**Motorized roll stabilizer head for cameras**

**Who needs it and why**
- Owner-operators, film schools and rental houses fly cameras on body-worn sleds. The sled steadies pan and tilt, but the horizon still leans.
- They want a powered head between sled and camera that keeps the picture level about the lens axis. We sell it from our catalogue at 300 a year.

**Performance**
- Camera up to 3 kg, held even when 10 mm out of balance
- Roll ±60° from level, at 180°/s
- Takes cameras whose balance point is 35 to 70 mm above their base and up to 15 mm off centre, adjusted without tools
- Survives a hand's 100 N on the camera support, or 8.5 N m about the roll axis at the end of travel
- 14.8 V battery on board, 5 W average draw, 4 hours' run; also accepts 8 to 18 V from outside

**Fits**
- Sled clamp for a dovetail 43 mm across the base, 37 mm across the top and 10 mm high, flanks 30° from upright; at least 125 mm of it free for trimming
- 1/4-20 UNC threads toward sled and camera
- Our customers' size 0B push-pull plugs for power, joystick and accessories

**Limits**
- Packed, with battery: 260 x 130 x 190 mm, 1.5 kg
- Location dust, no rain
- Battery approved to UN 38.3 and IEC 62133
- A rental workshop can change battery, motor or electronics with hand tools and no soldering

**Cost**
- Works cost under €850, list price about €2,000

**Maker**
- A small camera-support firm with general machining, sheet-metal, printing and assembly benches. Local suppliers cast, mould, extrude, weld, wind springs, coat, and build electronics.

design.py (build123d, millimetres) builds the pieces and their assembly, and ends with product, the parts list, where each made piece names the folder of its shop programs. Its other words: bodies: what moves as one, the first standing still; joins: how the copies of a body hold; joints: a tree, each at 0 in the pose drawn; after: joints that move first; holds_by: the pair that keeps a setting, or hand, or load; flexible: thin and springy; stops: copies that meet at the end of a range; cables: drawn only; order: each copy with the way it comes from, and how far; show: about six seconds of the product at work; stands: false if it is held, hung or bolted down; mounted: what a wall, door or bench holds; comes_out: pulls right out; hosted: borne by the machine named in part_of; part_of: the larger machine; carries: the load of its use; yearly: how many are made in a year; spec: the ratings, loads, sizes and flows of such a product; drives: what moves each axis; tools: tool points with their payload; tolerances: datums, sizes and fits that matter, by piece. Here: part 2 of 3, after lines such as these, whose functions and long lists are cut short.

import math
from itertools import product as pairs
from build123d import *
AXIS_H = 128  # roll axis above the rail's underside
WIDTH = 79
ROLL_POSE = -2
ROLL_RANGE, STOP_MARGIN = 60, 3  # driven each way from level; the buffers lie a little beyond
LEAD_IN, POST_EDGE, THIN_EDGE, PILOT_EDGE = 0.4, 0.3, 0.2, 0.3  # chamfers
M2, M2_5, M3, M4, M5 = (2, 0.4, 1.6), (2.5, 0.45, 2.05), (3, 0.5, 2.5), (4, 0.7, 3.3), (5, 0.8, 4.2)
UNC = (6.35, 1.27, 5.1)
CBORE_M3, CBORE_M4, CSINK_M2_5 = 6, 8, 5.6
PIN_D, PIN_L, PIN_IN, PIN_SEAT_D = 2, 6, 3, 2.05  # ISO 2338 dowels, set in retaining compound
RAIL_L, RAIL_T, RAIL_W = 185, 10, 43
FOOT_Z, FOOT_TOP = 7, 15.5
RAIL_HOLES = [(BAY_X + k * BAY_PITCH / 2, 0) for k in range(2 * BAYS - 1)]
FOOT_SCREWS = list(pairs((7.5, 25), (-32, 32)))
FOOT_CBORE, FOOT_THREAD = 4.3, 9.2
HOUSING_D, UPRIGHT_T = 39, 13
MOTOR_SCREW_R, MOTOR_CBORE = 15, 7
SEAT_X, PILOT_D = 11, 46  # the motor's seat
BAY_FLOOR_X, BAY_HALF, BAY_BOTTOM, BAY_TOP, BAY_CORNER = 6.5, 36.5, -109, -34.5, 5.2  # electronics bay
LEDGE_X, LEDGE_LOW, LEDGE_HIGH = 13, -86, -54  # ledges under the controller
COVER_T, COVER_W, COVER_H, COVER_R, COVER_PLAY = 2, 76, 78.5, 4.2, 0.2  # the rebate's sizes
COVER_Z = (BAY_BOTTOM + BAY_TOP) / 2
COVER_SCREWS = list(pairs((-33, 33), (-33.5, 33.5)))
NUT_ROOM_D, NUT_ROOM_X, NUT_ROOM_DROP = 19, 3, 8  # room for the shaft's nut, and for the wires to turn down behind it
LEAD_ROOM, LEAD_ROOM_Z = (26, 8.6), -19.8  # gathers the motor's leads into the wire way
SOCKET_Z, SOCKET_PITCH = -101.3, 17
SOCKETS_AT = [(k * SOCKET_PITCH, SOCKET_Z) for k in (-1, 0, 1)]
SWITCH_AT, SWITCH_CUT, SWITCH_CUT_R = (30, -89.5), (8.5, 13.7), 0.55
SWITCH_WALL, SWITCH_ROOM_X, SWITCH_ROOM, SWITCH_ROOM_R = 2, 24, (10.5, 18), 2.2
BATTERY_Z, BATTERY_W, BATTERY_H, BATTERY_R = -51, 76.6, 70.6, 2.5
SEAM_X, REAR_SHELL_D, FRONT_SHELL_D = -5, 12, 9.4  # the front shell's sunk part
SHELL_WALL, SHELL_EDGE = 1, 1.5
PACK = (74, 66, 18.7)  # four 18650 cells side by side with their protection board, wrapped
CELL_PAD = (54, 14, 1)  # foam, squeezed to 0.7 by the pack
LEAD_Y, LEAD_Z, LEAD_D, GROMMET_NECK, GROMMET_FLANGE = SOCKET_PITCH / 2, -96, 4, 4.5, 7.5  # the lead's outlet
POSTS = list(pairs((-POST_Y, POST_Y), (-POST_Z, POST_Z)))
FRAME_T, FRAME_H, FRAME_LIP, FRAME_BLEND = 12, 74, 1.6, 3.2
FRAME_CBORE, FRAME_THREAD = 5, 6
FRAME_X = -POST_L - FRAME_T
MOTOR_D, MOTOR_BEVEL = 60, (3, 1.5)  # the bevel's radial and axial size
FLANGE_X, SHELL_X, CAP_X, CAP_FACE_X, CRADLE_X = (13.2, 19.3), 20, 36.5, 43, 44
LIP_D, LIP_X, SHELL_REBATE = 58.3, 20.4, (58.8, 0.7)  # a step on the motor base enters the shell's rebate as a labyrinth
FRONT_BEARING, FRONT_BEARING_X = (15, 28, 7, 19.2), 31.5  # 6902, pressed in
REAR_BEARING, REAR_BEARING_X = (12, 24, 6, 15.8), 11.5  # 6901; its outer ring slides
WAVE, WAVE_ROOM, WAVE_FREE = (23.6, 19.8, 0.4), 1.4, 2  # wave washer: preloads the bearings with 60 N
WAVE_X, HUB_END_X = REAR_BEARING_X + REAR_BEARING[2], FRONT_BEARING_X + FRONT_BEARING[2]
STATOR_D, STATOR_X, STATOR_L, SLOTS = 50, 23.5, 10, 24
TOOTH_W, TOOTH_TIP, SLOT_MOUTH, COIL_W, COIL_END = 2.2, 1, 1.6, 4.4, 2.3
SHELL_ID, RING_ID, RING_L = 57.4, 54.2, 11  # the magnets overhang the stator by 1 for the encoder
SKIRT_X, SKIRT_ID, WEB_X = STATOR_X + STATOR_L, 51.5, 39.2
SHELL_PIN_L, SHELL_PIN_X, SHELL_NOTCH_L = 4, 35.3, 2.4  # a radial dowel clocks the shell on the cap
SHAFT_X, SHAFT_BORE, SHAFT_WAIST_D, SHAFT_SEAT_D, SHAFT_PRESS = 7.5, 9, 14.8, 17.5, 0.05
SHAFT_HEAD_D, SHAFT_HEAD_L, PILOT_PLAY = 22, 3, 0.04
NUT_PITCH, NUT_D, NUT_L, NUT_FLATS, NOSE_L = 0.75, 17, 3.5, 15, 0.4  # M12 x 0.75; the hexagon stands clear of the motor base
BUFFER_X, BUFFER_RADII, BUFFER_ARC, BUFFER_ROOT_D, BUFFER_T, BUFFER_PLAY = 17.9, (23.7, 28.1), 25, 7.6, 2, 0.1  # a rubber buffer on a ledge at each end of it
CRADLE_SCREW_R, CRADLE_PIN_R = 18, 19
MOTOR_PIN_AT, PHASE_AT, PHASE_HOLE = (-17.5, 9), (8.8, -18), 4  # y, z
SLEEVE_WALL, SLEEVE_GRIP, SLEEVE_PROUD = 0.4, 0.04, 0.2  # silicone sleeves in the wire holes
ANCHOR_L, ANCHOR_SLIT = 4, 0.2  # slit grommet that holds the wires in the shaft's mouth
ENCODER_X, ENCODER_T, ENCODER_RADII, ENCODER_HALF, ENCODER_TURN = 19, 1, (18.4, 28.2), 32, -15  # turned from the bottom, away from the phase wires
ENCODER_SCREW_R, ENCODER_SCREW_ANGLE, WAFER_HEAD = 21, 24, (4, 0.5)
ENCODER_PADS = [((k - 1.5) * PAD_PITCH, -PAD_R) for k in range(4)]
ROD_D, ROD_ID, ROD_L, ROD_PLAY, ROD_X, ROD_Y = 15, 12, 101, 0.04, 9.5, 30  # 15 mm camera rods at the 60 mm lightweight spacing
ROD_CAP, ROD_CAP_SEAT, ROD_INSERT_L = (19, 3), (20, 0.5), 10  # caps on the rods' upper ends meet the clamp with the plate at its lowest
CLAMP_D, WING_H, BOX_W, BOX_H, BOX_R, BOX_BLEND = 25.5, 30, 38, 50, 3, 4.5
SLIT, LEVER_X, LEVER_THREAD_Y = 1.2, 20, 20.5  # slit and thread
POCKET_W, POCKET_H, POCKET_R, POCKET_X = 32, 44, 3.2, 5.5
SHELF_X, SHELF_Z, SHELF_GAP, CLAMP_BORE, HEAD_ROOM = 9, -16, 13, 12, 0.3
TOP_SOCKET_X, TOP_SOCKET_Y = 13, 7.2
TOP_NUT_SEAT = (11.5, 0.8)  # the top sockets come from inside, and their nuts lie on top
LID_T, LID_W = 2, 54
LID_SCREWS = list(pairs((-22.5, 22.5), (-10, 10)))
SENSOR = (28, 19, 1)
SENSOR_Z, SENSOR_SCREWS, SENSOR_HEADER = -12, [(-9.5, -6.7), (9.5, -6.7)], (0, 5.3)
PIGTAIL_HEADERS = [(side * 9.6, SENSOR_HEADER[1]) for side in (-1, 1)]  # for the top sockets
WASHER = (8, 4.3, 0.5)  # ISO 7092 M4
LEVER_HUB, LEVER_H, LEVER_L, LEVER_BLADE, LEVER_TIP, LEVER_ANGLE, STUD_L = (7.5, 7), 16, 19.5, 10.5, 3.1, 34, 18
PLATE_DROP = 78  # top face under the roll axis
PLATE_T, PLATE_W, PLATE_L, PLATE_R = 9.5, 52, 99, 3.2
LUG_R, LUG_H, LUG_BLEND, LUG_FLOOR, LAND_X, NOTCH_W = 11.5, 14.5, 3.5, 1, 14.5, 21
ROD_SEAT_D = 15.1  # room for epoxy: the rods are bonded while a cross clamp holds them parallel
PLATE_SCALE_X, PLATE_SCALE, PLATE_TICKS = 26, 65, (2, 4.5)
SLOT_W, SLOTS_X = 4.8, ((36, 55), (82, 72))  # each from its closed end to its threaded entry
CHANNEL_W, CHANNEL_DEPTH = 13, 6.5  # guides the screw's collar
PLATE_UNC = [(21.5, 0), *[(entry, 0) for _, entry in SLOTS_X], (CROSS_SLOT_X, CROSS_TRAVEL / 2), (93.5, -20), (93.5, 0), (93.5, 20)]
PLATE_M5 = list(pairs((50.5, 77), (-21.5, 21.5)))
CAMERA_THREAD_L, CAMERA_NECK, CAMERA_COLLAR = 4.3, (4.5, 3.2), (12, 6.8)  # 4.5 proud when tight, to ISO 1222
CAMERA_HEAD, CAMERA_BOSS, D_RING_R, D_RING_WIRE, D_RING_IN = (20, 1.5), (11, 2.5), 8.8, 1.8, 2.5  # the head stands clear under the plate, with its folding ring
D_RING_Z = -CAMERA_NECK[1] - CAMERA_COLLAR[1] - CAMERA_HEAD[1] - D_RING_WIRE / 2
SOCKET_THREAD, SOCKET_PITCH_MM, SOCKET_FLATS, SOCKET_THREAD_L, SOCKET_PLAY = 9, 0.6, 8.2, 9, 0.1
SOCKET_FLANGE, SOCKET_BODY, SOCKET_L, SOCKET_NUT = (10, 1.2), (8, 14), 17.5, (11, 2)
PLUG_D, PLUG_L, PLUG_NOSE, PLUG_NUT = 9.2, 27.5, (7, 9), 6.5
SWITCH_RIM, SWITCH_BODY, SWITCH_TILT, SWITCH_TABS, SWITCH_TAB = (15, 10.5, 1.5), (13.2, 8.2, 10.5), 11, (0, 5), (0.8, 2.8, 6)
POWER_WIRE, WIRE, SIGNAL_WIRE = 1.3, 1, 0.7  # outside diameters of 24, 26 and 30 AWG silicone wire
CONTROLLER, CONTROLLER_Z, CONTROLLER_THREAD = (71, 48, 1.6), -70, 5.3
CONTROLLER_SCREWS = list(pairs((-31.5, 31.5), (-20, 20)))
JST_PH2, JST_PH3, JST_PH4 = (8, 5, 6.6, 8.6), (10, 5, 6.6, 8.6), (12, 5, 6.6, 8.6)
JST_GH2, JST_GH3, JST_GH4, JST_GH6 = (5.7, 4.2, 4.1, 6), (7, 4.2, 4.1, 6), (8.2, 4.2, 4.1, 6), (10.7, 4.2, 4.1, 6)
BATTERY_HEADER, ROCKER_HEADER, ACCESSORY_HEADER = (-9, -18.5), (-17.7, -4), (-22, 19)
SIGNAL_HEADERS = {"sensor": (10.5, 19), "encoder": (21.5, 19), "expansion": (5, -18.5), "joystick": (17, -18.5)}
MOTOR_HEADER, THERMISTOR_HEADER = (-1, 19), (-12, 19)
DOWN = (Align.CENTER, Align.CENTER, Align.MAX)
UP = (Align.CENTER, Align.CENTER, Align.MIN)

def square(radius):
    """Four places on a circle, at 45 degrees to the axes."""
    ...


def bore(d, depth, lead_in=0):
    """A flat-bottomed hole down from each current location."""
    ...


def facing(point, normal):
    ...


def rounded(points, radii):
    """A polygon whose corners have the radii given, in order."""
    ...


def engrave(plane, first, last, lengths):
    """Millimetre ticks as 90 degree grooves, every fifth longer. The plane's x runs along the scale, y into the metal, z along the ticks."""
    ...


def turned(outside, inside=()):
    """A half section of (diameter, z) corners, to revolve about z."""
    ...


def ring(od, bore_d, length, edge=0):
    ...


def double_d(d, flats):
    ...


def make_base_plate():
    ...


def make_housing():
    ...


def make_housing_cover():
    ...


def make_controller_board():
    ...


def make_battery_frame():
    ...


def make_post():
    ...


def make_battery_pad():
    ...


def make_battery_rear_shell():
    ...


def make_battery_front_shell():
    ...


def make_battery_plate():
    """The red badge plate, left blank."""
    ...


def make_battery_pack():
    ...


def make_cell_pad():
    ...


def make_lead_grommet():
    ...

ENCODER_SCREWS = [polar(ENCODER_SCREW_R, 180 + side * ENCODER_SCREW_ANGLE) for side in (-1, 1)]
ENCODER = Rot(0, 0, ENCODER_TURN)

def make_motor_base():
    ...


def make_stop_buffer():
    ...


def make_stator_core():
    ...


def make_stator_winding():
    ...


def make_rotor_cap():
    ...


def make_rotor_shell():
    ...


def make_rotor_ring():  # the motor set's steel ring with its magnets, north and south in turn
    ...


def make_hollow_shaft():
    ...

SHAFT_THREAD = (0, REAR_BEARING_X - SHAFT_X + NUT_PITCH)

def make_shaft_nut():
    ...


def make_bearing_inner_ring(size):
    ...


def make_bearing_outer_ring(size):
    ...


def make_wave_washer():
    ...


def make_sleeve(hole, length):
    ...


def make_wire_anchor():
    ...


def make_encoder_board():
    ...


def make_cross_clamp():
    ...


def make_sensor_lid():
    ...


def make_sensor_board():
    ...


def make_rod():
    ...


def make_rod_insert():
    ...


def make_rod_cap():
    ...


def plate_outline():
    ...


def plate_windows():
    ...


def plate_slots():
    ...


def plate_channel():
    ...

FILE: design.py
def make_camera_plate():
    windows = plate_windows()
    with BuildPart() as plate:
        extrude(plate_outline(), amount=LUG_H)
        with BuildSketch(Plane.XZ):  # the camera's seat, with a ramp up to the lugs
            Polygon((LAND_X, LUG_H), (LAND_X + LUG_H - PLATE_T, PLATE_T), (PLATE_L, PLATE_T), (PLATE_L, LUG_H), align=None)
        extrude(amount=WIDTH, both=True, mode=Mode.SUBTRACT)
        with Locations((0, 0, PLATE_T)):
            Box(PLATE_L, NOTCH_W, LUG_H, align=UP, mode=Mode.SUBTRACT)
        with Locations((0, -ROD_Y, LUG_H), (0, ROD_Y, LUG_H)):
            bore(ROD_SEAT_D, LUG_H - LUG_FLOOR, LEAD_IN)
            bore(ROD_ID, LUG_H)
        with BuildSketch():
            add(windows)
            add(plate_slots())
        extrude(amount=LUG_H, mode=Mode.SUBTRACT)
        extrude(plate_channel(), amount=CHANNEL_DEPTH, mode=Mode.SUBTRACT)
        with Locations(*[(x, y, PLATE_T) for x, y in PLATE_UNC]):
            bore(UNC[0], PLATE_T)
        with Locations(*[(x, y, PLATE_T) for x, y in PLATE_M5]):
            bore(M5[0], PLATE_T)
        engrave(Plane((PLATE_SCALE_X, -PLATE_W / 2, 0)), 0, PLATE_SCALE, PLATE_TICKS)
    return plate.part


def make_camera_screw():
    (neck, neck_l), (collar, collar_l), (head, head_l), (boss, boss_l), d = CAMERA_NECK, CAMERA_COLLAR, CAMERA_HEAD, CAMERA_BOSS, UNC[0]
    top = -neck_l - collar_l
    under, end = top - head_l, top - head_l - boss_l
    with BuildPart() as screw:
        revolve(turned([(0, CAMERA_THREAD_L), (d - 1.2, CAMERA_THREAD_L), (d, CAMERA_THREAD_L - 0.6), (d, 0), (neck, 0), (neck, -neck_l), (collar, -neck_l), (collar, top),
                        (head, top), (head, under), (boss, under), (boss, end + 0.3), (boss - 0.6, end), (0, end)]), Axis.Z)
        with Locations(*[facing((0, side * boss / 2, D_RING_Z), (0, side, 0)) for side in (-1, 1)]):
            bore(D_RING_WIRE, D_RING_IN + 0.2)
    return screw.part


def make_camera_screw_ring():
    """The folding D-ring, about its hinge line; its two ends are sprung into the screw's boss."""
    r, tip, bend = D_RING_R, CAMERA_BOSS[0] / 2 - D_RING_IN, D_RING_WIRE
    with BuildPart() as d_ring:
        with BuildLine() as path:
            Line((0, tip), (0, r - bend))
            RadiusArc((0, r - bend), (bend, r), bend)
            ThreePointArc((bend, r), (bend + r, 0), (bend, -r))
            RadiusArc((bend, -r), (0, bend - r), bend)
            Line((0, bend - r), (0, -tip))
        with BuildSketch(Plane.XZ.offset(-tip)):
            Circle(D_RING_WIRE / 2)
        sweep(path=path.wire())
    return d_ring.part


def make_lever_stud():
    with BuildPart() as stud:
        revolve(turned([(0, -STUD_L), (3.2, -STUD_L), (M4[0], 0.4 - STUD_L), (M4[0], 0), (6.4, 0), (6.4, 1.5), (0, 1.5)]), Axis.Z)
        with BuildSketch(Plane.XY.offset(1.5)):
            RegularPolygon(3, 6)
        extrude(amount=4.5)
    return stud.part


def make_lever_handle():
    hub, top = LEVER_HUB
    with BuildPart() as handle:
        revolve(turned([(0, 0.2), (hub, 0.2), (top, LEVER_H), (0, LEVER_H)]), Axis.Z)
        with BuildSketch(Plane.XY.offset(LEVER_H)):
            add(rounded([(1, -3.1), (6.5, -1.1), (LEVER_L, -LEVER_TIP / 2), (LEVER_L, LEVER_TIP / 2), (6.5, 1.1), (1, 3.1)], [0, 12, 0, 0, 12, 0]))
            with Locations((LEVER_L, 0)):
                Circle(LEVER_TIP / 2)
        extrude(amount=-LEVER_BLADE)
        Cylinder(3.25, 1.5, align=UP, mode=Mode.SUBTRACT)
        with BuildSketch():
            RegularPolygon(3, 6)
        extrude(amount=6, mode=Mode.SUBTRACT)
        with Locations((0, 0, LEVER_H)):
            bore(5.3, 8.5)
            bore(3.1, LEVER_H)
    return handle.part


def make_lever_screw():
    with BuildPart() as screw:
        revolve(turned([(0, 6), (3, 6), (3, 13), (5, 13), (5, LEVER_H - 0.5), (4.4, LEVER_H - 0.2), (0, LEVER_H - 0.2)]), Axis.Z)
        with BuildSketch(Plane.XY.offset(LEVER_H)):
            RegularPolygon(1.25, 6, major_radius=False)
        extrude(amount=-2, mode=Mode.SUBTRACT)
    return screw.part


def make_lever_return_spring():
    return ring(4.6, 3.6, 5.5)


def make_lever_washer():
    return ring(*WASHER)


# ---------------------------------------------------------------- electric parts and fasteners
def make_socket(contacts, from_inside=False):
    """Push-pull panel socket: the panel's outside lies on z = 0, the solder cups point down. One that comes from inside has its flange behind the wall."""
    (flange, flange_t), wall = SOCKET_FLANGE, (BOX_H - POCKET_H) / 2
    with BuildPart() as socket:
        if from_inside:
            extrude(Plane.XY.offset(flange_t) * double_d(SOCKET_THREAD, SOCKET_FLATS), amount=-flange_t - wall)
            with Locations((0, 0, -wall)):
                Cylinder(flange / 2, flange_t, align=DOWN)
        else:
            revolve(turned([(0, flange_t), (flange - 0.8, flange_t), (flange, flange_t - 0.4), (flange, 0), (0, 0)]), Axis.Z)
            extrude(double_d(SOCKET_THREAD, SOCKET_FLATS), amount=-SOCKET_THREAD_L)
        Cylinder(SOCKET_BODY[0] / 2, SOCKET_BODY[1], align=DOWN)
        with Locations((0, 0, flange_t)):
            bore(PLUG_NOSE[0], PLUG_NOSE[1])
        with Locations((0, 0, -3)):
            bore(PLUG_NOSE[0] + 0.7, 1.5)  # latch groove
        with PolarLocations(1.5, contacts):
            with Locations((0, 0, -SOCKET_BODY[1])):
                Cylinder(0.5, SOCKET_L - SOCKET_BODY[1], align=DOWN)
            with Locations((0, 0, flange_t - PLUG_NOSE[1])):
                bore(0.9, 3)
    return socket.part


def make_socket_nut():
    with BuildPart() as nut:
        add(ring(SOCKET_NUT[0], SOCKET_THREAD, SOCKET_NUT[1]))
        with Locations((0, 0, SOCKET_NUT[1])):
            Box(SOCKET_NUT[0], 1.2, 1.4, mode=Mode.SUBTRACT)
    return nut.part


def make_power_plug():
    nose, nose_l = PLUG_NOSE
    shell_l, latch = PLUG_L - PLUG_NUT, -3.05 - SOCKET_FLANGE[1]
    with BuildPart() as plug:
        revolve(turned([(0, 0.2 - nose_l), (nose - 0.6, 0.2 - nose_l), (nose, 0.5 - nose_l), (nose, latch - 1.3), (nose + 0.6, latch), (nose, latch), (nose, 0), (PLUG_D, 0),
                        *[corner for z in (3, 5, 7, 9, 11) for corner in ((PLUG_D, z - 0.3), (PLUG_D - 0.6, z), (PLUG_D, z + 0.3))],
                        (PLUG_D, shell_l + 2.2), (7.2, shell_l + 2.2), (7.2, PLUG_L - 1.2), (7.8, PLUG_L - 1), (7.8, PLUG_L - 0.4), (7, PLUG_L),
                        (LEAD_D + 0.1, PLUG_L), (LEAD_D + 0.1, PLUG_L - 3), (0, PLUG_L - 3)]), Axis.Z)
        with Locations((-PLUG_D / 2, 0, shell_l), (PLUG_D / 2, 0, shell_l)):  # spanner flats
            Box(PLUG_D - 7.8, PLUG_D, 2.2, align=UP, mode=Mode.SUBTRACT)
    return plug.part


def make_switch_housing():
    length, width, rim = SWITCH_RIM
    end = SWITCH_BODY[0] / 2 - 0.05
    with BuildPart() as housing:
        Box(length, width, rim, align=UP)
        chamfer(housing.faces().sort_by(Axis.Z)[-1].edges(), rim - 0.2)
        Box(*SWITCH_BODY, align=DOWN)
        with BuildSketch(Plane.XZ):  # snap wedges
            Polygon((end, -SWITCH_WALL + 0.6), (end + 0.75, -SWITCH_WALL - 0.4), (end, -SWITCH_BODY[2] * 0.65), align=None)
            mirror(about=Plane.YZ)
        extrude(amount=1.8, both=True)
        with Locations((0, 0, -4)):
            Box(SWITCH_BODY[0] - 2, SWITCH_BODY[1] - 1.4, length, align=UP, mode=Mode.SUBTRACT)
        with Locations(Location((0, 0, rim / 2), (90, 0, 0))):
            Cylinder(0.65, SWITCH_BODY[1] - 0.5, mode=Mode.SUBTRACT)
        with Locations(*[(x, 0, -SWITCH_BODY[2]) for x in SWITCH_TABS]):
            Box(*SWITCH_TAB, align=DOWN)
    return housing.part


def make_switch_rocker():
    r, top = SWITCH_BODY[0] / 2 - 1.15, SWITCH_RIM[2] / 2 + 0.3
    tip = top + r * math.tan(math.radians(SWITCH_TILT))
    with BuildPart() as rocker:
        with BuildSketch(Plane.XZ):
            Circle(r)
            Polygon((0, top), (-r, tip), (-r, -2), (r, -2), (r, tip), align=None, mode=Mode.INTERSECT)
        extrude(amount=SWITCH_BODY[1] / 2 - 0.85, both=True)
        Cylinder(0.6, SWITCH_BODY[1] - 0.6, rotation=(90, 0, 0))
    return rocker.part


def plug_section(size, grip=0):
    with BuildSketch() as section:
        Rectangle(size[0] - 2 + grip, size[1] - 1.4 + grip)
        with Locations((0, size[1] / 2 - 0.7)):
            Rectangle(1.6, 0.7)  # key
    return section.sketch


def make_header(size):
    with BuildPart() as header:
        Box(*size[:3], align=UP)
        extrude(Plane.XY.offset(1.2) * plug_section(size), amount=size[2], mode=Mode.SUBTRACT)
    return header.part


def make_plug(size):
    with BuildPart() as plug:
        extrude(Plane.XY.offset(1.2) * plug_section(size, 0.04), amount=size[3] - 1.2)
        with Locations((0, 0, size[3])):
            Box(size[0] - 1, size[1] - 1, 0.8, align=DOWN)
    return plug.part


def make_cap_screw(d, length):
    head, key = {2: (3.8, 1.5), 3: (5.5, 2.5), 4: (7, 3)}[d]
    with BuildPart() as screw:
        revolve(turned([(0, d), (0.9 * head, d), (head, 0.9 * d), (head, 0), (d, 0), (d, 0.12 * d - length), (0.78 * d, -length), (0, -length)]), Axis.Z)
        with BuildSketch(Plane.XY.offset(d)):
            RegularPolygon(key / 2, 6, major_radius=False)
        extrude(amount=-0.55 * d, mode=Mode.SUBTRACT)
    return screw.part


def make_cover_screw():
    d, length = M2_5[0], 6
    with BuildPart() as screw:
        revolve(turned([(0, 0), (CSINK_M2_5, 0), (d, (d - CSINK_M2_5) / 2), (d, 0.25 - length), (d - 0.5, -length), (0, -length)]), Axis.Z)
        with BuildSketch():
            RegularPolygon(0.75, 6, major_radius=False)
        extrude(amount=-1.1, mode=Mode.SUBTRACT)
    return screw.part


def make_wafer_screw():
    (head, head_t), d, length = WAFER_HEAD, M2[0], 4
    with BuildPart() as screw:
        revolve(turned([(0, head_t), (head - 0.4, head_t), (head, head_t - 0.2), (head, 0), (d, 0), (d, 0.25 - length), (d - 0.5, -length), (0, -length)]), Axis.Z)
        with BuildSketch(Plane.XY.offset(head_t)):
            RegularPolygon(0.65, 6, major_radius=False)
        extrude(amount=-1.2, mode=Mode.SUBTRACT)
    return screw.part


def make_dowel(d, length):
    with BuildPart() as pin:
        Cylinder(d / 2, length, align=UP)
        chamfer(pin.edges().filter_by(GeomType.CIRCLE), 0.2)
    return pin.part


# ---------------------------------------------------------------- places
FIXED = Pos(0, 0, AXIS_H)
ROTOR = FIXED * Rot(ROLL_POSE, 0, 0)
CRADLE = ROTOR * Pos(CRADLE_X, 0, 0)
PLATFORM = CRADLE * Pos(ROD_X, 0, -PLATE_DROP - PLATE_T)


def ahead(x, y=0, z=0):
    """A place whose z points along the lens, with its x across and its y up."""
    return Location(Plane((x, y, z), x_dir=(0, 1, 0), z_dir=(1, 0, 0)))


def behind(x, y=0, z=0):
    return Location(Plane((x, y, z), x_dir=(0, -1, 0), z_dir=(-1, 0, 0)))


BATTERY = FIXED * ahead(SEAM_X, 0, BATTERY_Z)
CONTROLLER_TOP = FIXED * ahead(LEDGE_X + CONTROLLER[2], 0, CONTROLLER_Z)
SENSOR_TOP = CRADLE * ahead(SHELF_X + SENSOR[2], 0, SENSOR_Z)
SWITCH = FIXED * Location(Plane((SWITCH_AT[0], -WIDTH / 2, SWITCH_AT[1]), x_dir=(0, 0, 1), z_dir=(0, -1, 0)))
REAR_SOCKETS = [FIXED * behind(0, y, z) for y, z in SOCKETS_AT]
TOP_SOCKETS = [CRADLE * Pos(TOP_SOCKET_X, side * TOP_SOCKET_Y, BOX_H / 2) for side in (-1, 1)]
LEVERS = [CRADLE * Location(Plane((LEVER_X, side * (WIDTH / 2 + WASHER[2]), 0), z_dir=(0, side, 0),
                                  x_dir=(math.sin(math.radians(LEVER_ANGLE)), 0, math.cos(math.radians(LEVER_ANGLE))))) for side in (-1, 1)]
FLIP = Rot(180, 0, 0)
ENCODER_TOP = FIXED * ahead(ENCODER_X + ENCODER_T) * ENCODER
CAMERA_SCREW = PLATFORM * Pos(SLOTS_X[0][0], 0, PLATE_T)
ROD_TOPS = [PLATFORM * Pos(0, side * ROD_Y, LUG_FLOOR + ROD_L) for side in (-1, 1)]

if __name__ == "__main__":
    m4x12, m3x20, m3x10, m3x6, m2x4 = (make_cap_screw(*size) for size in ((4, 12), (3, 20), (3, 10), (3, 6), (2, 4)))
    cover_screw, wafer_screw, dowel, post, rod = make_cover_screw(), make_wafer_screw(), make_dowel(PIN_D, PIN_L), make_post(), make_rod()
    top_socket, socket_nut, buffer = make_socket(2, from_inside=True), make_socket_nut(), make_stop_buffer()
    rod_insert, rod_cap = make_rod_insert(), make_rod_cap()
    signal_header, signal_plug = make_header(JST_GH4), make_plug(JST_GH4)
    stud, handle, lever_screw, lever_spring, washer = make_lever_stud(), make_lever_handle(), make_lever_screw(), make_lever_return_spring(), make_lever_washer()
    pair_header, pair_plug = make_header(JST_GH2), make_plug(JST_GH2)
    signal_places = [CONTROLLER_TOP * Pos(*at) for at in SIGNAL_HEADERS.values()]
    pair_places = [CONTROLLER_TOP * Pos(*THERMISTOR_HEADER)] + [SENSOR_TOP * Pos(*at) for at in PIGTAIL_HEADERS]
    assembly = Compound(children=[
        Location((0, 0, 0)) * make_base_plate(),  # Base plate-1
        FIXED * make_housing(),  # Housing-1
        *[Pos(x, y, FOOT_Z + FOOT_CBORE) * FLIP * m4x12 for x, y in FOOT_SCREWS],  # Foot screw, thread lock
        FIXED * ahead(HOUSING_D - COVER_T, 0, COVER_Z) * make_housing_cover(),  # Housing cover-1
        *[FIXED * ahead(HOUSING_D, y, COVER_Z + z) * cover_screw for y, z in COVER_SCREWS],  # Cover screw, thread lock
        CONTROLLER_TOP * Pos(0, 0, -CONTROLLER[2]) * make_controller_board(),  # Controller board-1
        *[CONTROLLER_TOP * Pos(*at) * m3x6 for at in CONTROLLER_SCREWS],  # Controller screw, thread lock
        CONTROLLER_TOP * Pos(*BATTERY_HEADER) * make_header(JST_PH2),  # Supply header-1
        CONTROLLER_TOP * Pos(*BATTERY_HEADER) * make_plug(JST_PH2),  # Supply plug-1
        *[place * signal_header for place in signal_places],  # Signal header
        *[place * signal_plug for place in signal_places],  # Signal plug
        *[place * pair_header for place in pair_places],  # Two-way header
        *[place * pair_plug for place in pair_places],  # Two-way plug
        CONTROLLER_TOP * Pos(*MOTOR_HEADER) * make_header(JST_PH3),  # Phase header-1
        CONTROLLER_TOP * Pos(*MOTOR_HEADER) * make_plug(JST_PH3),  # Phase plug-1
        CONTROLLER_TOP * Pos(*ROCKER_HEADER) * make_header(JST_PH4),  # Rocker header-1
        CONTROLLER_TOP * Pos(*ROCKER_HEADER) * make_plug(JST_PH4),  # Rocker plug-1
        CONTROLLER_TOP * Pos(*ACCESSORY_HEADER) * make_header(JST_GH3),  # Accessory header-1
        CONTROLLER_TOP * Pos(*ACCESSORY_HEADER) * make_plug(JST_GH3),  # Accessory plug-1
        SWITCH * make_switch_housing(),  # Switch housing-1
        SWITCH * Location((0, 0, SWITCH_RIM[2] / 2), (0, -SWITCH_TILT, 0)) * make_switch_rocker(),  # Switch rocker-1
        REAR_SOCKETS[0] * make_socket(2),  # Power socket-1
        REAR_SOCKETS[1] * make_socket(3),  # Expansion socket-1
        REAR_SOCKETS[2] * make_socket(4),  # Joystick socket-1
        *[place * top_socket for place in TOP_SOCKETS],  # Accessory socket
        *[place * Pos(0, 0, -BAY_FLOOR_X) * FLIP * socket_nut for place in REAR_SOCKETS],  # Socket nut
        *[place * Pos(0, 0, -TOP_NUT_SEAT[1]) * socket_nut for place in TOP_SOCKETS],  # Socket nut
        REAR_SOCKETS[0] * Pos(0, 0, SOCKET_FLANGE[1]) * make_power_plug(),  # Battery plug-1

        BATTERY * make_battery_front_shell(),  # Battery front shell-1
        BATTERY * Rot(0, 180, 0) * make_battery_rear_shell(),  # Battery rear shell-1
        BATTERY * Rot(0, 180, 0) * Pos(0, 0, REAR_SHELL_D) * make_battery_plate(),  # Battery plate-1
        BATTERY * Pos(0, 0, SHELL_WALL - REAR_SHELL_D) * make_battery_pack(),  # Battery pack-1
        BATTERY * Pos(0, 0, FRONT_SHELL_D - SHELL_WALL - CELL_PAD[2]) * make_cell_pad(),  # Cell pad-1
        BATTERY * Pos(LEAD_Y, -BATTERY_H / 2) * Rot(90, 0, 0) * make_lead_grommet(),  # Lead grommet-1
        FIXED * ahead(FRAME_X, 0, BATTERY_Z) * make_battery_frame(),  # Battery frame-1
        FIXED * ahead(FRAME_X + FRAME_LIP, 0, BATTERY_Z) * make_battery_pad(),  # Battery pad-1
        *[FIXED * behind(0, y, BATTERY_Z + z) * post for y, z in POSTS],  # Post
        *[FIXED * behind(FRAME_X + FRAME_CBORE, y, BATTERY_Z + z) * m3x20 for y, z in POSTS],  # Frame screw

        FIXED * ahead(SEAT_X) * make_motor_base(),  # Motor base-1
        *[FIXED * behind(MOTOR_CBORE, y, z) * m4x12 for y, z in square(MOTOR_SCREW_R)],  # Motor screw, thread lock
        FIXED * behind(SEAT_X + PIN_IN, *MOTOR_PIN_AT) * dowel,  # Dowel-1
        ROTOR * ahead(CRADLE_X - PIN_IN, 0, -CRADLE_PIN_R) * dowel,  # Dowel-2
        FIXED * ahead(BUFFER_X) * buffer,  # Stop buffer-1
        FIXED * behind(BUFFER_X + BUFFER_T) * buffer,  # Stop buffer-2
        FIXED * ahead(SEAT_X - SLEEVE_PROUD, *PHASE_AT) * make_sleeve(PHASE_HOLE, LIP_X - SEAT_X),  # Phase sleeve-1
        FIXED * ahead(STATOR_X) * make_stator_core(),  # Stator core-1
        FIXED * ahead(STATOR_X) * make_stator_winding(),  # Stator winding-1
        FIXED * ahead(FRONT_BEARING_X) * make_bearing_outer_ring(FRONT_BEARING),  # Front bearing outer ring-1
        ROTOR * ahead(FRONT_BEARING_X) * make_bearing_inner_ring(FRONT_BEARING),  # Front bearing inner ring-1
        FIXED * ahead(REAR_BEARING_X) * make_bearing_outer_ring(REAR_BEARING),  # Rear bearing outer ring-1
        ROTOR * ahead(REAR_BEARING_X) * make_bearing_inner_ring(REAR_BEARING),  # Rear bearing inner ring-1
        FIXED * behind(WAVE_X + WAVE_ROOM) * make_wave_washer(),  # Wave washer-1
        ROTOR * ahead(SHAFT_X) * make_hollow_shaft(),  # Hollow shaft-1
        ROTOR * ahead(SHAFT_X - SLEEVE_PROUD) * make_sleeve(SHAFT_BORE, CRADLE_X + SHAFT_HEAD_L - SHAFT_X),  # Shaft sleeve-1
        CRADLE * ahead(SHAFT_HEAD_L - ANCHOR_L) * make_wire_anchor(),  # Wire anchor-1
        ROTOR * ahead(REAR_BEARING_X - NUT_L) * make_shaft_nut(),  # Shaft nut-1
        ENCODER_TOP * Pos(0, 0, -ENCODER_T) * make_encoder_board(),  # Encoder board-1
        *[ENCODER_TOP * Pos(*at) * wafer_screw for at in ENCODER_SCREWS],  # Encoder screw, thread lock
        ROTOR * ahead(SKIRT_X) * make_rotor_cap(),  # Rotor cap-1
        ROTOR * ahead(SHELL_X) * make_rotor_shell(),  # Rotor shell-1
        ROTOR * ahead(SKIRT_X - RING_L) * make_rotor_ring(),  # Rotor ring-1
        ROTOR * Pos(SHELL_PIN_X, 0, 0.1 - MOTOR_D / 2) * make_dowel(PIN_D, SHELL_PIN_L),  # Shell dowel-1

        CRADLE * make_cross_clamp(),  # Cross clamp-1
        *[CRADLE * ahead(POCKET_X, y, z) * m3x10 for y, z in square(CRADLE_SCREW_R)],  # Cradle screw, thread lock
        SENSOR_TOP * Pos(0, 0, -SENSOR[2]) * make_sensor_board(),  # Sensor board-1
        SENSOR_TOP * Pos(*SENSOR_HEADER) * make_header(JST_GH6),  # Cradle header-1
        SENSOR_TOP * Pos(*SENSOR_HEADER) * make_plug(JST_GH6),  # Cradle plug-1
        *[SENSOR_TOP * Pos(*at) * m2x4 for at in SENSOR_SCREWS],  # Board screw, thread lock
        CRADLE * ahead(CLAMP_D) * make_sensor_lid(),  # Sensor lid-1
        *[CRADLE * ahead(CLAMP_D + LID_T, y, z) * cover_screw for y, z in LID_SCREWS],  # Cover screw, thread lock
        *[place * Pos(0, 0, -WASHER[2]) * washer for place in LEVERS],  # Lever washer
        *[place * stud for place in LEVERS],  # Lever stud
        *[place * handle for place in LEVERS],  # Lever handle
        *[place * lever_screw for place in LEVERS],  # Lever screw
        *[place * Pos(0, 0, 7.5) * lever_spring for place in LEVERS],  # Lever spring
        *[PLATFORM * Pos(0, side * ROD_Y, LUG_FLOOR) * rod for side in (-1, 1)],  # Carbon rod
        *[place * Pos(0, 0, -ROD_INSERT_L) * rod_insert for place in ROD_TOPS],  # Rod insert
        *[place * rod_cap for place in ROD_TOPS],  # Rod cap
        *[place * Pos(0, 0, ROD_CAP[1]) * m4x12 for place in ROD_TOPS],  # Rod cap screw, thread lock
        PLATFORM * make_camera_plate(),  # Camera plate-1
        CAMERA_SCREW * make_camera_screw(),  # Camera screw-1
        CAMERA_SCREW * Pos(0, 0, D_RING_Z) * make_camera_screw_ring(),  # D-ring-1
    ])


# ---------------------------------------------------------------- product
def at(place, x=0, y=0, z=0):
    return [round(v, 3) for v in (place * Pos(x, y, z)).position]


def way(place, x, y, z):
    return [round(v, 5) for v in (place * Pos(x, y, z)).position - place.position]


def copies(name, *numbers):
    """Copies of a piece: the first so many, or those from one number to another."""
    return [f"{name}-{k}" for k in range(*((1, numbers[0] + 1) if len(numbers) == 1 else (numbers[0], numbers[1] + 1)))]


def cable(d, finish, corners, bend=None):
    """A cable along (body, point) corners, each rounded to the bend radius."""
    bend = bend or 3.05 * d
    points = [Vector(p) for _, p in corners]
    ways = [(b - a).normalized() for a, b in zip(points, points[1:])]
    through = [(corners[0][0], points[0], ways[0])]
    for (body, _), p, u, v in zip(corners[1:], points[1:], ways, ways[1:]):
        turn = math.radians(u.get_angle(v))
        back = bend * math.tan(turn / 2)
        middle = p + (v - u).normalized() * (bend / math.cos(turn / 2) - bend) if turn > 0.01 else p
        through += [(body, p - u * back, u), (body, middle, (u + v).normalized()), (body, p + v * back, v)] if turn > 0.3 else [(body, middle, (u + v).normalized())]
    through.append((corners[-1][0], points[-1], ways[-1]))
    kept = [step for step, after in zip(through, through[1:] + [None]) if not after or (after[1] - step[1]).length > 0.3]
    return {"d": d, "finish": finish, "through": [[body, [round(c, 2) for c in p], [round(c, 3) for c in u]] for body, p, u in kept]}


def fixed(*points):
    return [("frame", at(FIXED, *p)) for p in points]


def rolling(*points):
    return [("cradle", at(CRADLE, *p)) for p in points]


SUPPLY, PHASES, DATA = ("red", "black"), ("yellow", "blue", "white"), ("red", "black", "yellow", "green")
LAYER_X = (BAY_FLOOR_X + 0.7, BAY_FLOOR_X + 2)  # two layers of wires in the wire way
OVER_Z, LOOP_X = -41, 28  # they cross the controller's edge and loop back into their plugs
SENSOR_PLUG_X, SENSOR_LOOP_X = SHELF_X + SENSOR[2] + JST_GH6[3], CLAMP_D - 4


def wires(d, colours, corners):
    """Wires side by side along one route."""
    return [cable(d, f"{colour} rubber", [(body, Vector(p) + Vector(0, (k - (len(colours) - 1) / 2) * d, 0)) for body, p in corners]) for k, colour in enumerate(colours)]


def to_header(header, size):
    y, z = header[0], CONTROLLER_Z + header[1]
    return fixed((LOOP_X, y, z), (LEDGE_X + CONTROLLER[2] + size[3], y, z))


def down_the_upright(x, y, header, size):
    return fixed((x, y, OVER_Z), (LOOP_X, header[0], OVER_Z)) + to_header(header, size)


def from_rear_socket(k, header, size):
    return fixed((SOCKET_L, k * SOCKET_PITCH, SOCKET_Z), (LOOP_X, k * SOCKET_PITCH, SOCKET_Z)) + to_header(header, size)

def pigtail(side, header):
    """From a top socket's cups to its plug on the sensor board."""
    cup, y, z = (TOP_SOCKET_X, side * TOP_SOCKET_Y, BOX_H / 2 - SOCKET_L), header[0], SENSOR_Z + header[1]
    return rolling(cup, (*cup[:2], cup[2] - 4), (SENSOR_LOOP_X, y, cup[2] - 4), (SENSOR_LOOP_X, y, z), (SENSOR_PLUG_X, y, z))


def through_the_shaft(y, header, size):
    """From the sensor board's plug along the roll axis, down behind the shaft's nut and on to the controller."""
    z, x = SENSOR_Z + SENSOR_HEADER[1], NUT_ROOM_X + 1.2
    return (rolling((SENSOR_PLUG_X, y, z), (SENSOR_LOOP_X, y, z), (SENSOR_LOOP_X, y, 0), (SHAFT_HEAD_L - ANCHOR_L, y, 0))
            + fixed((x, y, 0), (x, y, -5.5), (LAYER_X[0], y, -11)) + down_the_upright(LAYER_X[0], y, header, size))


def from_motor(start, y, header, size):
    """Back through the motor base, and across to the wire way."""
    x = LAYER_X[1]
    return fixed(start, (x, *start[1:]), (x, y, LEAD_ROOM_Z - 4.5)) + down_the_upright(x, y, header, size)


def encoder_wire(k, header):
    pad, beside = (ahead(ENCODER_X) * ENCODER * Pos(*ENCODER_PADS[k])).position, (k - 1.5) * SIGNAL_WIRE
    return cable(SIGNAL_WIRE, f"{DATA[k]} rubber", from_motor(tuple(pad), beside - 2.6, (header[0] + beside, header[1]), JST_GH4))


def switch_lead(tab, y):
    z, top = SWITCH_AT[1] + tab, CONTROLLER_Z + ROCKER_HEADER[1]
    return cable(POWER_WIRE, "red rubber", fixed((SWITCH_AT[0], SWITCH_BODY[2] + SWITCH_TAB[2] - WIDTH / 2, z), (SWITCH_AT[0], y, z), (SWITCH_AT[0], y, top),
                                                 (LEDGE_X + CONTROLLER[2] + JST_PH4[3], y, top)))


PLUG_END = -SOCKET_FLANGE[1] - PLUG_L
LEAD_LOOP = [((PLUG_END + 3, -SOCKET_PITCH, SOCKET_Z), (-1, 0, 0)), ((PLUG_END, -SOCKET_PITCH, SOCKET_Z), (-1, 0, 0)), ((-38.8, -14.8, -100.7), (-0.85, 0.43, 0.3)),
             ((-44.8, -8.3, -95.1), (-0.18, 0.72, 0.67)), ((-42.8, 0.5, -88.1), (0.48, 0.76, 0.44)), ((-32.8, 8.3, -86.2), (0.92, 0.35, -0.17)),
             ((-21, 9.6, -91.7), (0.82, -0.1, -0.56)), ((SEAM_X - 4.5, LEAD_Y, LEAD_Z), (1, 0, 0)), ((SEAM_X - 1, LEAD_Y, LEAD_Z), (1, 0, 0))]

X, BACK, RISE = [1, 0, 0], [-1, 0, 0], way(ROTOR, 0, 0, 1)
LIFT = PLATE_DROP - BOX_H / 2 - (LUG_H - PLATE_T)  # until the lugs meet the sensor box
BLACK = "black anodised"
MOTOR = "frameless outer-rotor gimbal motor set, stator 50 x 10, 24 slots, 28 poles, 10 ohm star, 0.4 N m, 10k NTC thermistor in the winding"
CAMERA_SCREW_NAME = "captive D-ring camera screw 1/4-20 UNC, high head"
LEVER = "ratchet clamping lever M4 x 18, lever 20 mm"
ROCKER = "miniature snap-in on/off rocker, bezel 15 x 10.5, single pole switch 3 A"
SOCKET = {"finish": "chrome", "material": "plated brass", "grams": 4,
          "threads": [{"male": True, "d": SOCKET_THREAD, "pitch": SOCKET_PITCH_MM, "from": [0, 0, 0], "to": [0, 0, -SOCKET_THREAD_L]}]}
NYLON = {"finish": "#e8e4d4 plastic", "material": "PA66", "grams": 0.3}


def made(folder, material="aluminium 6061-T6", finish=BLACK, **more):
    return {"folder": folder, "material": material, "finish": finish, **more}


def put(names, direction=None, travel=None, **more):
    return {"put": [names] if isinstance(names, str) else names, **({"from": direction, "travel": travel} if direction else {}), **more}


def lever(k):
    return [f"Lever {part}-{k}" for part in ("stud", "handle", "screw", "spring")]


def fit(d, z, size, ra=1.6):
    """The tolerance of a diameter of a turned piece."""
    return {"at": [d / 2, 0, z], "size": size, "ra": ra}


def plugs(headers):
    return [name.replace("header", "plug") for name in headers]


CONTROLLER_HEADERS = ["Supply header-1", "Rocker header-1", "Accessory header-1", *copies("Signal header", len(SIGNAL_HEADERS)), "Phase header-1", "Two-way header-1"]
SENSOR_HEADERS = ["Cradle header-1", *copies("Two-way header", 2, 3)]

product = {
    "name": "Single-axis motorized camera stabilizer gimbal",
    "yearly": 300,
    "part_of": "camera rig",
    "stands": False, "mounted": ["Base plate-1"],  # its rail is clamped on a stabilizer sled
    "pieces": {
        "Base plate": made("base_plate", threads=[{"male": False, "d": UNC[0], "pitch": UNC[1], "from": [x, y, 0], "to": [x, y, RAIL_T]} for x, y in RAIL_HOLES]),
        "Housing": made("housing"),
        "Housing cover": made("housing_cover", "aluminium 5052-H32"),
        "Controller board": made("controller_board", "FR4", "green"),
        "Battery front shell": made("battery_front_shell", "PA12", "#2b2d2f plastic"),
        "Battery rear shell": made("battery_rear_shell", "PA12", "#2b2d2f plastic"),
        "Battery plate": made("battery_plate", "aluminium 5052-H32", "#c8493c paint"),
        "Battery frame": made("battery_frame"),
        "Battery pad": made("battery_pad", "foam", "black foam"),
        "Cell pad": made("cell_pad", "foam", "black foam"),
        "Post": made("post"),
        "Motor base": made("motor_base"),
        "Rotor cap": made("rotor_cap"),
        "Rotor shell": made("rotor_shell"),
        "Stop buffer": made("stop_buffer", "rubber NBR", "black rubber"),  # 90 Shore A
        "Hollow shaft": made("hollow_shaft", "stainless steel 303", "stainless steel",
                             threads=[{"male": True, "d": REAR_BEARING[0], "pitch": NUT_PITCH, "from": [0, 0, SHAFT_THREAD[0]], "to": [0, 0, SHAFT_THREAD[1]]}]),
        "Shaft nut": made("shaft_nut", "brass C360", "brass", threads=[{"male": False, "d": REAR_BEARING[0], "pitch": NUT_PITCH, "from": [0, 0, 0], "to": [0, 0, NUT_L]}]),
        "Encoder board": made("encoder_board", "FR4", "green"),
        "Cross clamp": made("cross_clamp"),
        "Sensor lid": made("sensor_lid", "aluminium 5052-H32"),
        "Sensor board": made("sensor_board", "FR4", "green"),
        "Camera plate": made("camera_plate"),
        "Rod insert": made("rod_insert"),
        "Rod cap": made("rod_cap"),

        "Stator core": {"bought": MOTOR, "material": "laminated silicon steel", "finish": "steel", "grams": 48},
        "Stator winding": {"bought": MOTOR, "material": "copper", "finish": "copper", "grams": 30},
        "Rotor ring": {"bought": MOTOR, "material": "steel ring with neodymium magnets", "finish": "nickel", "grams": 42},
        "Front bearing inner ring": {"bought": "BEARING 6902"},
        "Front bearing outer ring": {"bought": "BEARING 6902"},
        "Rear bearing inner ring": {"bought": "BEARING 6901"},
        "Rear bearing outer ring": {"bought": "BEARING 6901"},
        "Wave washer": {"bought": "wave spring washer for bearing 6901, 23.6 x 19.8 x 0.4, free height 2, 60 N at 1.4", "material": "spring steel", "finish": "bright steel", "grams": 0.4, "flexible": True},
        "Dowel": {"bought": "ISO2338 2x6"},
        "Shell dowel": {"bought": "ISO2338 2x4"},
        # Cut to length from ground tube.
        "Carbon rod": {"bought": "woven carbon fibre camera rod 15 x 12 x 101", "material": "carbon fibre", "finish": "#44484c plastic", "grams": 9.8},
        # Its thread goes into the camera.
        "Camera screw": {"bought": CAMERA_SCREW_NAME, "hosted": True, "material": "stainless steel", "finish": "stainless steel", "grams": 13,
                         "threads": [{"male": True, "d": UNC[0], "pitch": UNC[1], "from": [0, 0, 0], "to": [0, 0, CAMERA_THREAD_L]}]},
        "D-ring": {"bought": CAMERA_SCREW_NAME, "material": "stainless steel", "finish": "stainless steel", "grams": 0.8},
        "Lever stud": {"bought": LEVER, "material": "stainless steel", "finish": "stainless steel", "grams": 2.8,
                       "threads": [{"male": True, "d": M4[0], "pitch": M4[1], "from": [0, 0, 0], "to": [0, 0, -STUD_L]}]},
        "Lever handle": {"bought": LEVER, "material": "aluminium", "finish": "#1583c4 paint", "grams": 2.6},
        "Lever screw": {"bought": LEVER, "material": "steel", "finish": "blackened steel", "grams": 0.7},
        "Lever spring": {"bought": LEVER, "material": "spring steel", "finish": "steel", "grams": 0.1},
        "Lever washer": {"bought": "small washer ISO 7092, 4.3 x 8 x 0.5", "material": "stainless steel", "finish": "stainless steel", "grams": 0.15},
        "Switch housing": {"bought": ROCKER, "material": "pa66", "finish": "black plastic", "grams": 1.4},
        "Switch rocker": {"bought": ROCKER, "material": "pa66", "finish": "black plastic", "grams": 0.5},
        "Power socket": {"bought": "push-pull panel socket 0B, 2 pins, 10 A", **SOCKET},
        "Accessory socket": {"bought": "push-pull rear-mount panel socket 0B, 2 pins, 10 A", **SOCKET,
                             "threads": [{**SOCKET["threads"][0], "from": [0, 0, SOCKET_FLANGE[1]], "to": [0, 0, (POCKET_H - BOX_H) / 2]}]},
        "Expansion socket": {"bought": "push-pull panel socket 0B, 3 pins, 8 A", **SOCKET},
        "Joystick socket": {"bought": "push-pull panel socket 0B, 4 pins, 7 A", **SOCKET},
        "Socket nut": {"bought": "slotted round nut M9 x 0.6", "material": "plated brass", "finish": "nickel", "grams": 0.5,
                       "threads": [{"male": False, "d": SOCKET_THREAD, "pitch": SOCKET_PITCH_MM, "from": [0, 0, 0], "to": [0, 0, SOCKET_NUT[1]]}]},
        "Battery plug": {"bought": "push-pull straight plug 0B, 2 pins, 10 A, with cable collet", "material": "plated brass", "finish": "satin chrome", "grams": 9},
        "Supply header": {"bought": "JST PH header, 2 pins, 2 A", **NYLON},
        "Supply plug": {"bought": "JST PH keyed plug, 2 pins, 2 A", **NYLON},
        "Phase header": {"bought": "JST PH header, 3 pins, 2 A", **NYLON},
        "Phase plug": {"bought": "JST PH keyed plug, 3 pins, 2 A", **NYLON},
        "Rocker header": {"bought": "JST PH header, 4 pins, 2 A", **NYLON},
        "Rocker plug": {"bought": "JST PH keyed plug, 4 pins, 2 A", **NYLON},
        "Accessory header": {"bought": "JST GH header, 3 pins, 1 A", **NYLON},
        "Accessory plug": {"bought": "JST GH keyed plug, 3 pins, 1 A", **NYLON},
        "Signal header": {"bought": "JST GH header, 4 pins, 1 A", **NYLON},
        "Signal plug": {"bought": "JST GH keyed plug, 4 pins, 1 A", **NYLON},
        "Two-way header": {"bought": "JST GH header, 2 pins, 1 A", **NYLON},
        "Two-way plug": {"bought": "JST GH keyed plug, 2 pins, 1 A", **NYLON},
        "Cradle header": {"bought": "JST GH header, 6 pins, 1 A", **NYLON},
        "Cradle plug": {"bought": "JST GH keyed plug, 6 pins, 1 A", **NYLON},
        "Battery pack": {"bought": "wrapped lithium-ion battery pack 4S1P, 14.8 V 2.6 Ah, 5 A, with protection board, thermistor and lead, UN 38.3 and IEC 62133, 74 x 66 x 18.7",
                         "material": "steel cans in insulating wrap", "finish": "blue plastic", "grams": 190},
        "Lead grommet": {"bought": "moulded right-angle strain relief grommet for a 4 mm cable", "material": "rubber", "finish": "black rubber", "grams": 0.4},
        "Phase sleeve": {"bought": "silicone cable sleeve 4 x 3.2, 10 long", "material": "silicone", "finish": "white rubber", "grams": 0.05},
        "Shaft sleeve": {"bought": "silicone cable sleeve 9 x 8.2, 40 long", "material": "silicone", "finish": "white rubber", "grams": 0.5},
        "Wire anchor": {"bought": "slit silicone grommet 8.2 x 4 for a flat lead", "material": "silicone", "finish": "white rubber", "grams": 0.2},
        # The shaft nut and the socket nuts take thread lock too; the cage's screws, which come out to change the battery, take none.
        "Foot screw, thread lock": {"bought": "ISO4762 M4x12"},
        "Motor screw, thread lock": {"bought": "ISO4762 M4x12", "finish": "blackened steel"},
        "Frame screw": {"bought": "ISO4762 M3x20", "finish": "blackened steel"},
        "Cradle screw, thread lock": {"bought": "ISO4762 M3x10"},
        "Rod cap screw, thread lock": {"bought": "ISO4762 M4x12"},
        "Controller screw, thread lock": {"bought": "ISO4762 M3x6"},
        "Board screw, thread lock": {"bought": "ISO4762 M2x4"},
        "Encoder screw, thread lock": {"bought": "ultra-low head screw M2 x 4, head 4 x 0.5, A2", "material": "stainless steel", "finish": "stainless steel", "grams": 0.15,
                                       "threads": [{"male": True, "d": M2[0], "pitch": M2[1], "from": [0, 0, 0], "to": [0, 0, -4]}]},
        "Cover screw, thread lock": {"bought": "ISO10642 M2.5x6", "finish": "blackened steel"},
    },
    "bodies": {
        "frame": ["Base plate-1"],
        "cradle": ["Rotor cap-1", "Rotor shell-1", "Shell dowel-1", "Rotor ring-1", "Hollow shaft-1", "Shaft sleeve-1", "Wire anchor-1", "Shaft nut-1",
                   "Front bearing inner ring-1", "Rear bearing inner ring-1", "Dowel-2", "Cross clamp-1", *copies("Cradle screw, thread lock", 4), "Sensor board-1",
                   *copies("Board screw, thread lock", 2), "Cradle header-1", "Cradle plug-1", *copies("Two-way header", 2, 3), *copies("Two-way plug", 2, 3),
                   "Sensor lid-1", *copies("Cover screw, thread lock", 5, 8), *copies("Accessory socket", 2), *copies("Socket nut", 4, 5), *copies("Lever washer", 2)],
        "platform": ["Camera plate-1", *copies("Carbon rod", 2), *copies("Rod insert", 2), *copies("Rod cap", 2), *copies("Rod cap screw, thread lock", 2)],
        "near lever": lever(1),
        "far lever": lever(2),
        "camera screw": ["Camera screw-1"],
        "D-ring": ["D-ring-1"],
        "rocker": ["Switch rocker-1"],
    },
    "joins": [
        ["Stator core-1", "Motor base-1", "glue"], ["Dowel-1", "Motor base-1", "glue"], ["Front bearing outer ring-1", "Motor base-1", "press"],
        *[[buffer_copy, "Motor base-1", "glue"] for buffer_copy in copies("Stop buffer", 2)],
        ["Hollow shaft-1", "Rotor cap-1", "press"], ["Dowel-2", "Rotor cap-1", "glue"], ["Shell dowel-1", "Rotor cap-1", "glue"],
        ["Phase sleeve-1", "Motor base-1", "press"], ["Shaft sleeve-1", "Hollow shaft-1", "press"], ["Wire anchor-1", "Shaft sleeve-1", "press"],
        ["Rotor shell-1", "Rotor cap-1", "glue"], ["Rotor ring-1", "Rotor shell-1", "glue"],
        # Dowels, stator, shell and rotor ring take retaining compound; the buffers cyanoacrylate; the rods, their inserts and the battery's case epoxy.
        *[[rod_copy, "Camera plate-1", "glue"] for rod_copy in copies("Carbon rod", 2)],
        *[[f"Rod insert-{k}", f"Carbon rod-{k}", "glue"] for k in (1, 2)],
        ["Switch housing-1", "Housing-1", "snap"], ["Battery plug-1", "Power socket-1", "snap"],
        *[[header, "Controller board-1", "solder"] for header in CONTROLLER_HEADERS],
        *[[header, "Sensor board-1", "solder"] for header in SENSOR_HEADERS],
        *[[plug, header, "press"] for header, plug in zip(CONTROLLER_HEADERS + SENSOR_HEADERS, plugs(CONTROLLER_HEADERS + SENSOR_HEADERS))],
        ["Cell pad-1", "Battery front shell-1", "glue"], ["Battery rear shell-1", "Battery front shell-1", "glue"],
        ["Battery plate-1", "Battery rear shell-1", "glue"], ["Battery pad-1", "Battery frame-1", "glue"],
    ],
    "joints": [
        {"name": "roll", "type": "hinge", "on": "frame", "moves": "cradle", "at": at(FIXED, STATOR_X), "axis": X, "range": [-ROLL_RANGE - ROLL_POSE, ROLL_RANGE - ROLL_POSE]},
        # Half a turn frees a rod. A handle lifts off its stud's teeth to be set anew; that stays inside the bought lever
        *[{"name": name, "type": "screw", "on": "cradle", "moves": name, "at": at(place), "axis": way(place, 0, 0, 1), "pitch": M4[1], "range": [0, 26 * 360], "comes_out": True}
          for name, place in zip(("near lever", "far lever"), LEVERS)],
        # The scale reads 30 to 78, where the rods' caps meet the clamp.
        {"name": "height", "type": "slide", "on": "cradle", "moves": "platform", "at": at(CRADLE, ROD_X), "axis": RISE, "range": [0, LIFT],
         "after": {"near lever": 180, "far lever": 180}, "holds_by": ["Cross clamp-1", "Carbon rod-1"]},
        {"name": "camera position", "type": "slide", "on": "platform", "moves": "camera screw", "at": at(CAMERA_SCREW), "axis": X,
         "range": [0, SLOTS_X[0][1] - SLOTS_X[0][0]]},
        {"name": "D-ring", "type": "hinge", "on": "camera screw", "moves": "D-ring", "at": at(CAMERA_SCREW, 0, 0, D_RING_Z), "axis": way(CAMERA_SCREW, 0, 1, 0), "range": [0, 180],
         "holds_by": ["Camera screw-1", "D-ring-1"]},
        {"name": "power", "type": "hinge", "on": "frame", "moves": "rocker", "at": at(SWITCH, 0, 0, SWITCH_RIM[2] / 2), "axis": way(SWITCH, 0, 1, 0), "range": [0, 2 * SWITCH_TILT],
         "holds_by": ["Switch housing-1", "Switch rocker-1"]},
    ],
    "stops": [{"joint": "roll", "at": side * (ROLL_RANGE + STOP_MARGIN) - ROLL_POSE, "between": ["Rotor shell-1", name]} for side, name in zip((1, -1), copies("Stop buffer", 2))]
             + [{"joint": "height", "at": LIFT, "between": ["Camera plate-1", "Cross clamp-1"]},
                {"joint": "height", "at": 0, "between": ["Rod cap-1", "Cross clamp-1"]}],
    "drives": [{"joint": "roll", "by": ["Stator core-1", "Rotor ring-1"], "rated": 0.4, "peak": 0.8, "speed": 180, "brake": False}],
    # The camera is balanced about the roll axis: in height by the rods, sideways by the cross slot.
    "tools": [{"on": "Camera plate-1", "at": at(PLATFORM, SLOTS_X[0][1], 0, PLATE_T + PLATE_DROP), "payload_kg": 3}],
    "carries": [{"on": ["Camera plate-1"], "newtons": 30}],
    # Rails:  battery 14.8 V (8 to 18 V at the socket), 2 A at most: protected pack, lead, power socket, fuse, rocker, series diode.
    #         3.3 V, 0.1 A, from the controller's step-down converter: processor, gyros, encoder, thermistor, joystick.
    #         accessory, battery volts, 0.5 A behind a resettable fuse for 24 V: by the cradle lead and the sensor board to the two top sockets.
    # Motor:  three phases, 0.85 A rated and 1.7 A peak, from the DRV8313 bridge by the phase lead (3 x 26 AWG). No brake, no fan.
    # Winding thermistor: an analogue input and the bridge's comparator, by its own lead (2 x 30 AWG). The processor folds the current back from 80 C;
    #         at 100 C the comparator resets the bridge without it.
    # Encoder: sine and cosine on two analogue inputs, by the encoder lead (4 x 30 AWG). They give the electrical angle that the motor is commutated by;
    #         the two gyros' accelerometers tell at switch-on which pole pair it is. One sweep at the works stores offsets, gains and phase.
    # Camera gyro: I2C input, by the cradle lead (4 x 30 AWG, and 2 x 26 AWG for the accessories) through the hollow shaft.
    # Joystick and expansion sockets: analogue and serial inputs, each by its own lead.
    # Plugs:  battery, rocker (middle pins) and accessories (outer pins) each have a plug of their own size; the four like signal plugs have like poles.
    # Stop:   the rocker breaks the battery's plus right behind the fuse, and so cuts the drive.
    "cables": [
        {"d": LEAD_D, "finish": "black rubber", "through": [["frame", at(FIXED, *point), list(direction)] for point, direction in LEAD_LOOP]},
        *wires(POWER_WIRE, SUPPLY, fixed((SEAM_X, LEAD_Y, LEAD_Z), (SEAM_X, LEAD_Y, BATTERY_Z - PACK[1] / 2))),
        *wires(POWER_WIRE, SUPPLY, from_rear_socket(-1, BATTERY_HEADER, JST_PH2)),
        *wires(SIGNAL_WIRE, DATA[1:][::-1], from_rear_socket(0, SIGNAL_HEADERS["expansion"], JST_GH4)),
        *wires(SIGNAL_WIRE, DATA[::-1], from_rear_socket(1, SIGNAL_HEADERS["joystick"], JST_GH4)),
        switch_lead(SWITCH_TABS[0], ROCKER_HEADER[0] + 1),
        switch_lead(SWITCH_TABS[1], ROCKER_HEADER[0] - 1),
        *wires(WIRE, PHASES, from_motor((STATOR_X - COIL_END, *PHASE_AT), 2.6, MOTOR_HEADER, JST_PH3)),
        *wires(SIGNAL_WIRE, ("white", "white"), from_motor((STATOR_X - COIL_END, PHASE_AT[0], PHASE_AT[1] + 0.9), 0, THERMISTOR_HEADER, JST_GH2)),
        *[encoder_wire(k, SIGNAL_HEADERS["encoder"]) for k in range(len(DATA))],
        *wires(SIGNAL_WIRE, DATA, through_the_shaft(WIRE, SIGNAL_HEADERS["sensor"], JST_GH4)),
        *wires(WIRE, SUPPLY, through_the_shaft(-2 * SIGNAL_WIRE, ACCESSORY_HEADER, JST_GH3)),
        *[wire for side, header in zip((-1, 1), PIGTAIL_HEADERS) for wire in wires(WIRE, SUPPLY, pigtail(side, header))],
    ],
    # On the bench, the crimped ends of the stator's and the encoder's leads pass the motor base and are clicked into their plugs.
    # The cradle lead comes ready-made: its two small plugs pass the shaft, and the slit grommet closes round it.
    # All leads are laid in the open wire way before the motor is screwed on; the cover goes on when every plug is in.
    "order": [
        put("Housing-1"),
        put(["Power socket-1", "Expansion socket-1", "Joystick socket-1"], BACK, 25),
        put(copies("Socket nut", 3), X, 40),
        {"group": "motor", "steps": [
            put("Motor base-1"),
            put("Dowel-1", BACK, 8),
            put("Phase sleeve-1", BACK, 12),
            put(copies("Stop buffer", 2), X, 26),
            put("Encoder board-1", X, 22),
            put(copies("Encoder screw, thread lock", 2), X, 25),
            put(["Front bearing outer ring-1", "Front bearing inner ring-1"], X, 12),
            put(["Stator core-1", "Stator winding-1"], X, 25),
            put("Wave washer-1", BACK, 12),
            put(["Rear bearing outer ring-1", "Rear bearing inner ring-1"], BACK, 12),
            {"group": "rotor", "steps": [
                put("Rotor cap-1"),
                put("Hollow shaft-1", X, 42),
                put("Shaft sleeve-1", X, 44),
                put("Dowel-2", X, 8),
                put("Shell dowel-1", way(ROTOR, 0, 0, -1), 8),
                {"group": "magnets", "steps": [put("Rotor shell-1"), put("Rotor ring-1", X, 18)]},
                put("@magnets", BACK, 32)]},
            put("@rotor", X, 36),
            put("Shaft nut-1", BACK, 12),
            put("Wire anchor-1", X, 8)]},
        put("@motor", X, 35),
        put(copies("Motor screw, thread lock", 4), BACK, 22),
        put("Cross clamp-1", X, 12),
        put(copies("Cradle screw, thread lock", 4), X, 35),
        put(copies("Accessory socket", 2), path=[way(ROTOR, 0, 0, -6), [25, 0, 0]]),
        put(copies("Socket nut", 4, 5), RISE, 8),
        {"group": "sensor", "steps": [put("Sensor board-1"), put(SENSOR_HEADERS, X, 8)]},
        put("@sensor", X, 22),
        put(copies("Board screw, thread lock", 2), X, 24),
        put(plugs(SENSOR_HEADERS), X, 18),
        put("Sensor lid-1", X, 10),
        put(copies("Cover screw, thread lock", 5, 8), X, 10),
        {"group": "controller", "steps": [put("Controller board-1"), put(CONTROLLER_HEADERS, X, 10)]},
        put("@controller", X, 40),
        put(copies("Controller screw, thread lock", 4), X, 35),
        put(["Switch housing-1", "Switch rocker-1"], [0, -1, 0], 22),
        put(plugs(CONTROLLER_HEADERS), X, 28),
        put("Housing cover-1", X, 10),
        put(copies("Cover screw, thread lock", 4), X, 10),
        {"group": "platform", "steps": [
            put("Camera plate-1"),
            put(copies("Carbon rod", 2), RISE, 20),
            put(copies("Rod insert", 2), RISE, 12),
            put(["Camera screw-1", "D-ring-1"], path=[[SLOTS_X[0][1] - SLOTS_X[0][0], 0, 0], way(ROTOR, 0, 0, -20)])]},
        put("@platform", way(ROTOR, 0, 0, -1), 60),
        put(copies("Rod cap", 2), RISE, 10),
        put(copies("Rod cap screw, thread lock", 2), RISE, 22),
        *[step for k, place in enumerate(LEVERS, 1) for step in (put(f"Lever washer-{k}", way(place, 0, 0, 1), 8), put(lever(k), way(place, 0, 0, 1), 24))],
        put("Base plate-1", [0, 0, -1], 15),
        put(copies("Foot screw, thread lock", 4), [0, 0, -1], 26),
        {"group": "battery", "steps": [
            put("Battery front shell-1"),
            put("Cell pad-1", BACK, 16),
            put("Battery pack-1", BACK, 20),
            put("Lead grommet-1", BACK, 20),
            put("Battery rear shell-1", BACK, 16),
            put("Battery plate-1", BACK, 5)]},
        put("@battery", BACK, 12),
        put(copies("Post", 4), BACK, 22),
        {"group": "cage", "steps": [put("Battery frame-1"), put("Battery pad-1", X, 14)]},
        put("@cage", BACK, 14),
        put(copies("Frame screw", 4), BACK, 28),
        put("Battery plug-1", BACK, 25),
    ],
    "show": [
        {"move": {"near lever": 180, "far lever": 180}, "seconds": 0.5},
        {"move": {"height": 20}, "seconds": 0.7},
        {"move": {"near lever": 0, "far lever": 0}, "seconds": 0.5},
        {"move": {"power": 2 * SWITCH_TILT}, "seconds": 0.3},
        {"move": {"roll": 45 - ROLL_POSE}, "seconds": 1.2},
        {"move": {"roll": -45 - ROLL_POSE}, "seconds": 1.8},
        {"move": {"roll": -ROLL_POSE}, "seconds": 1.2},
    ],
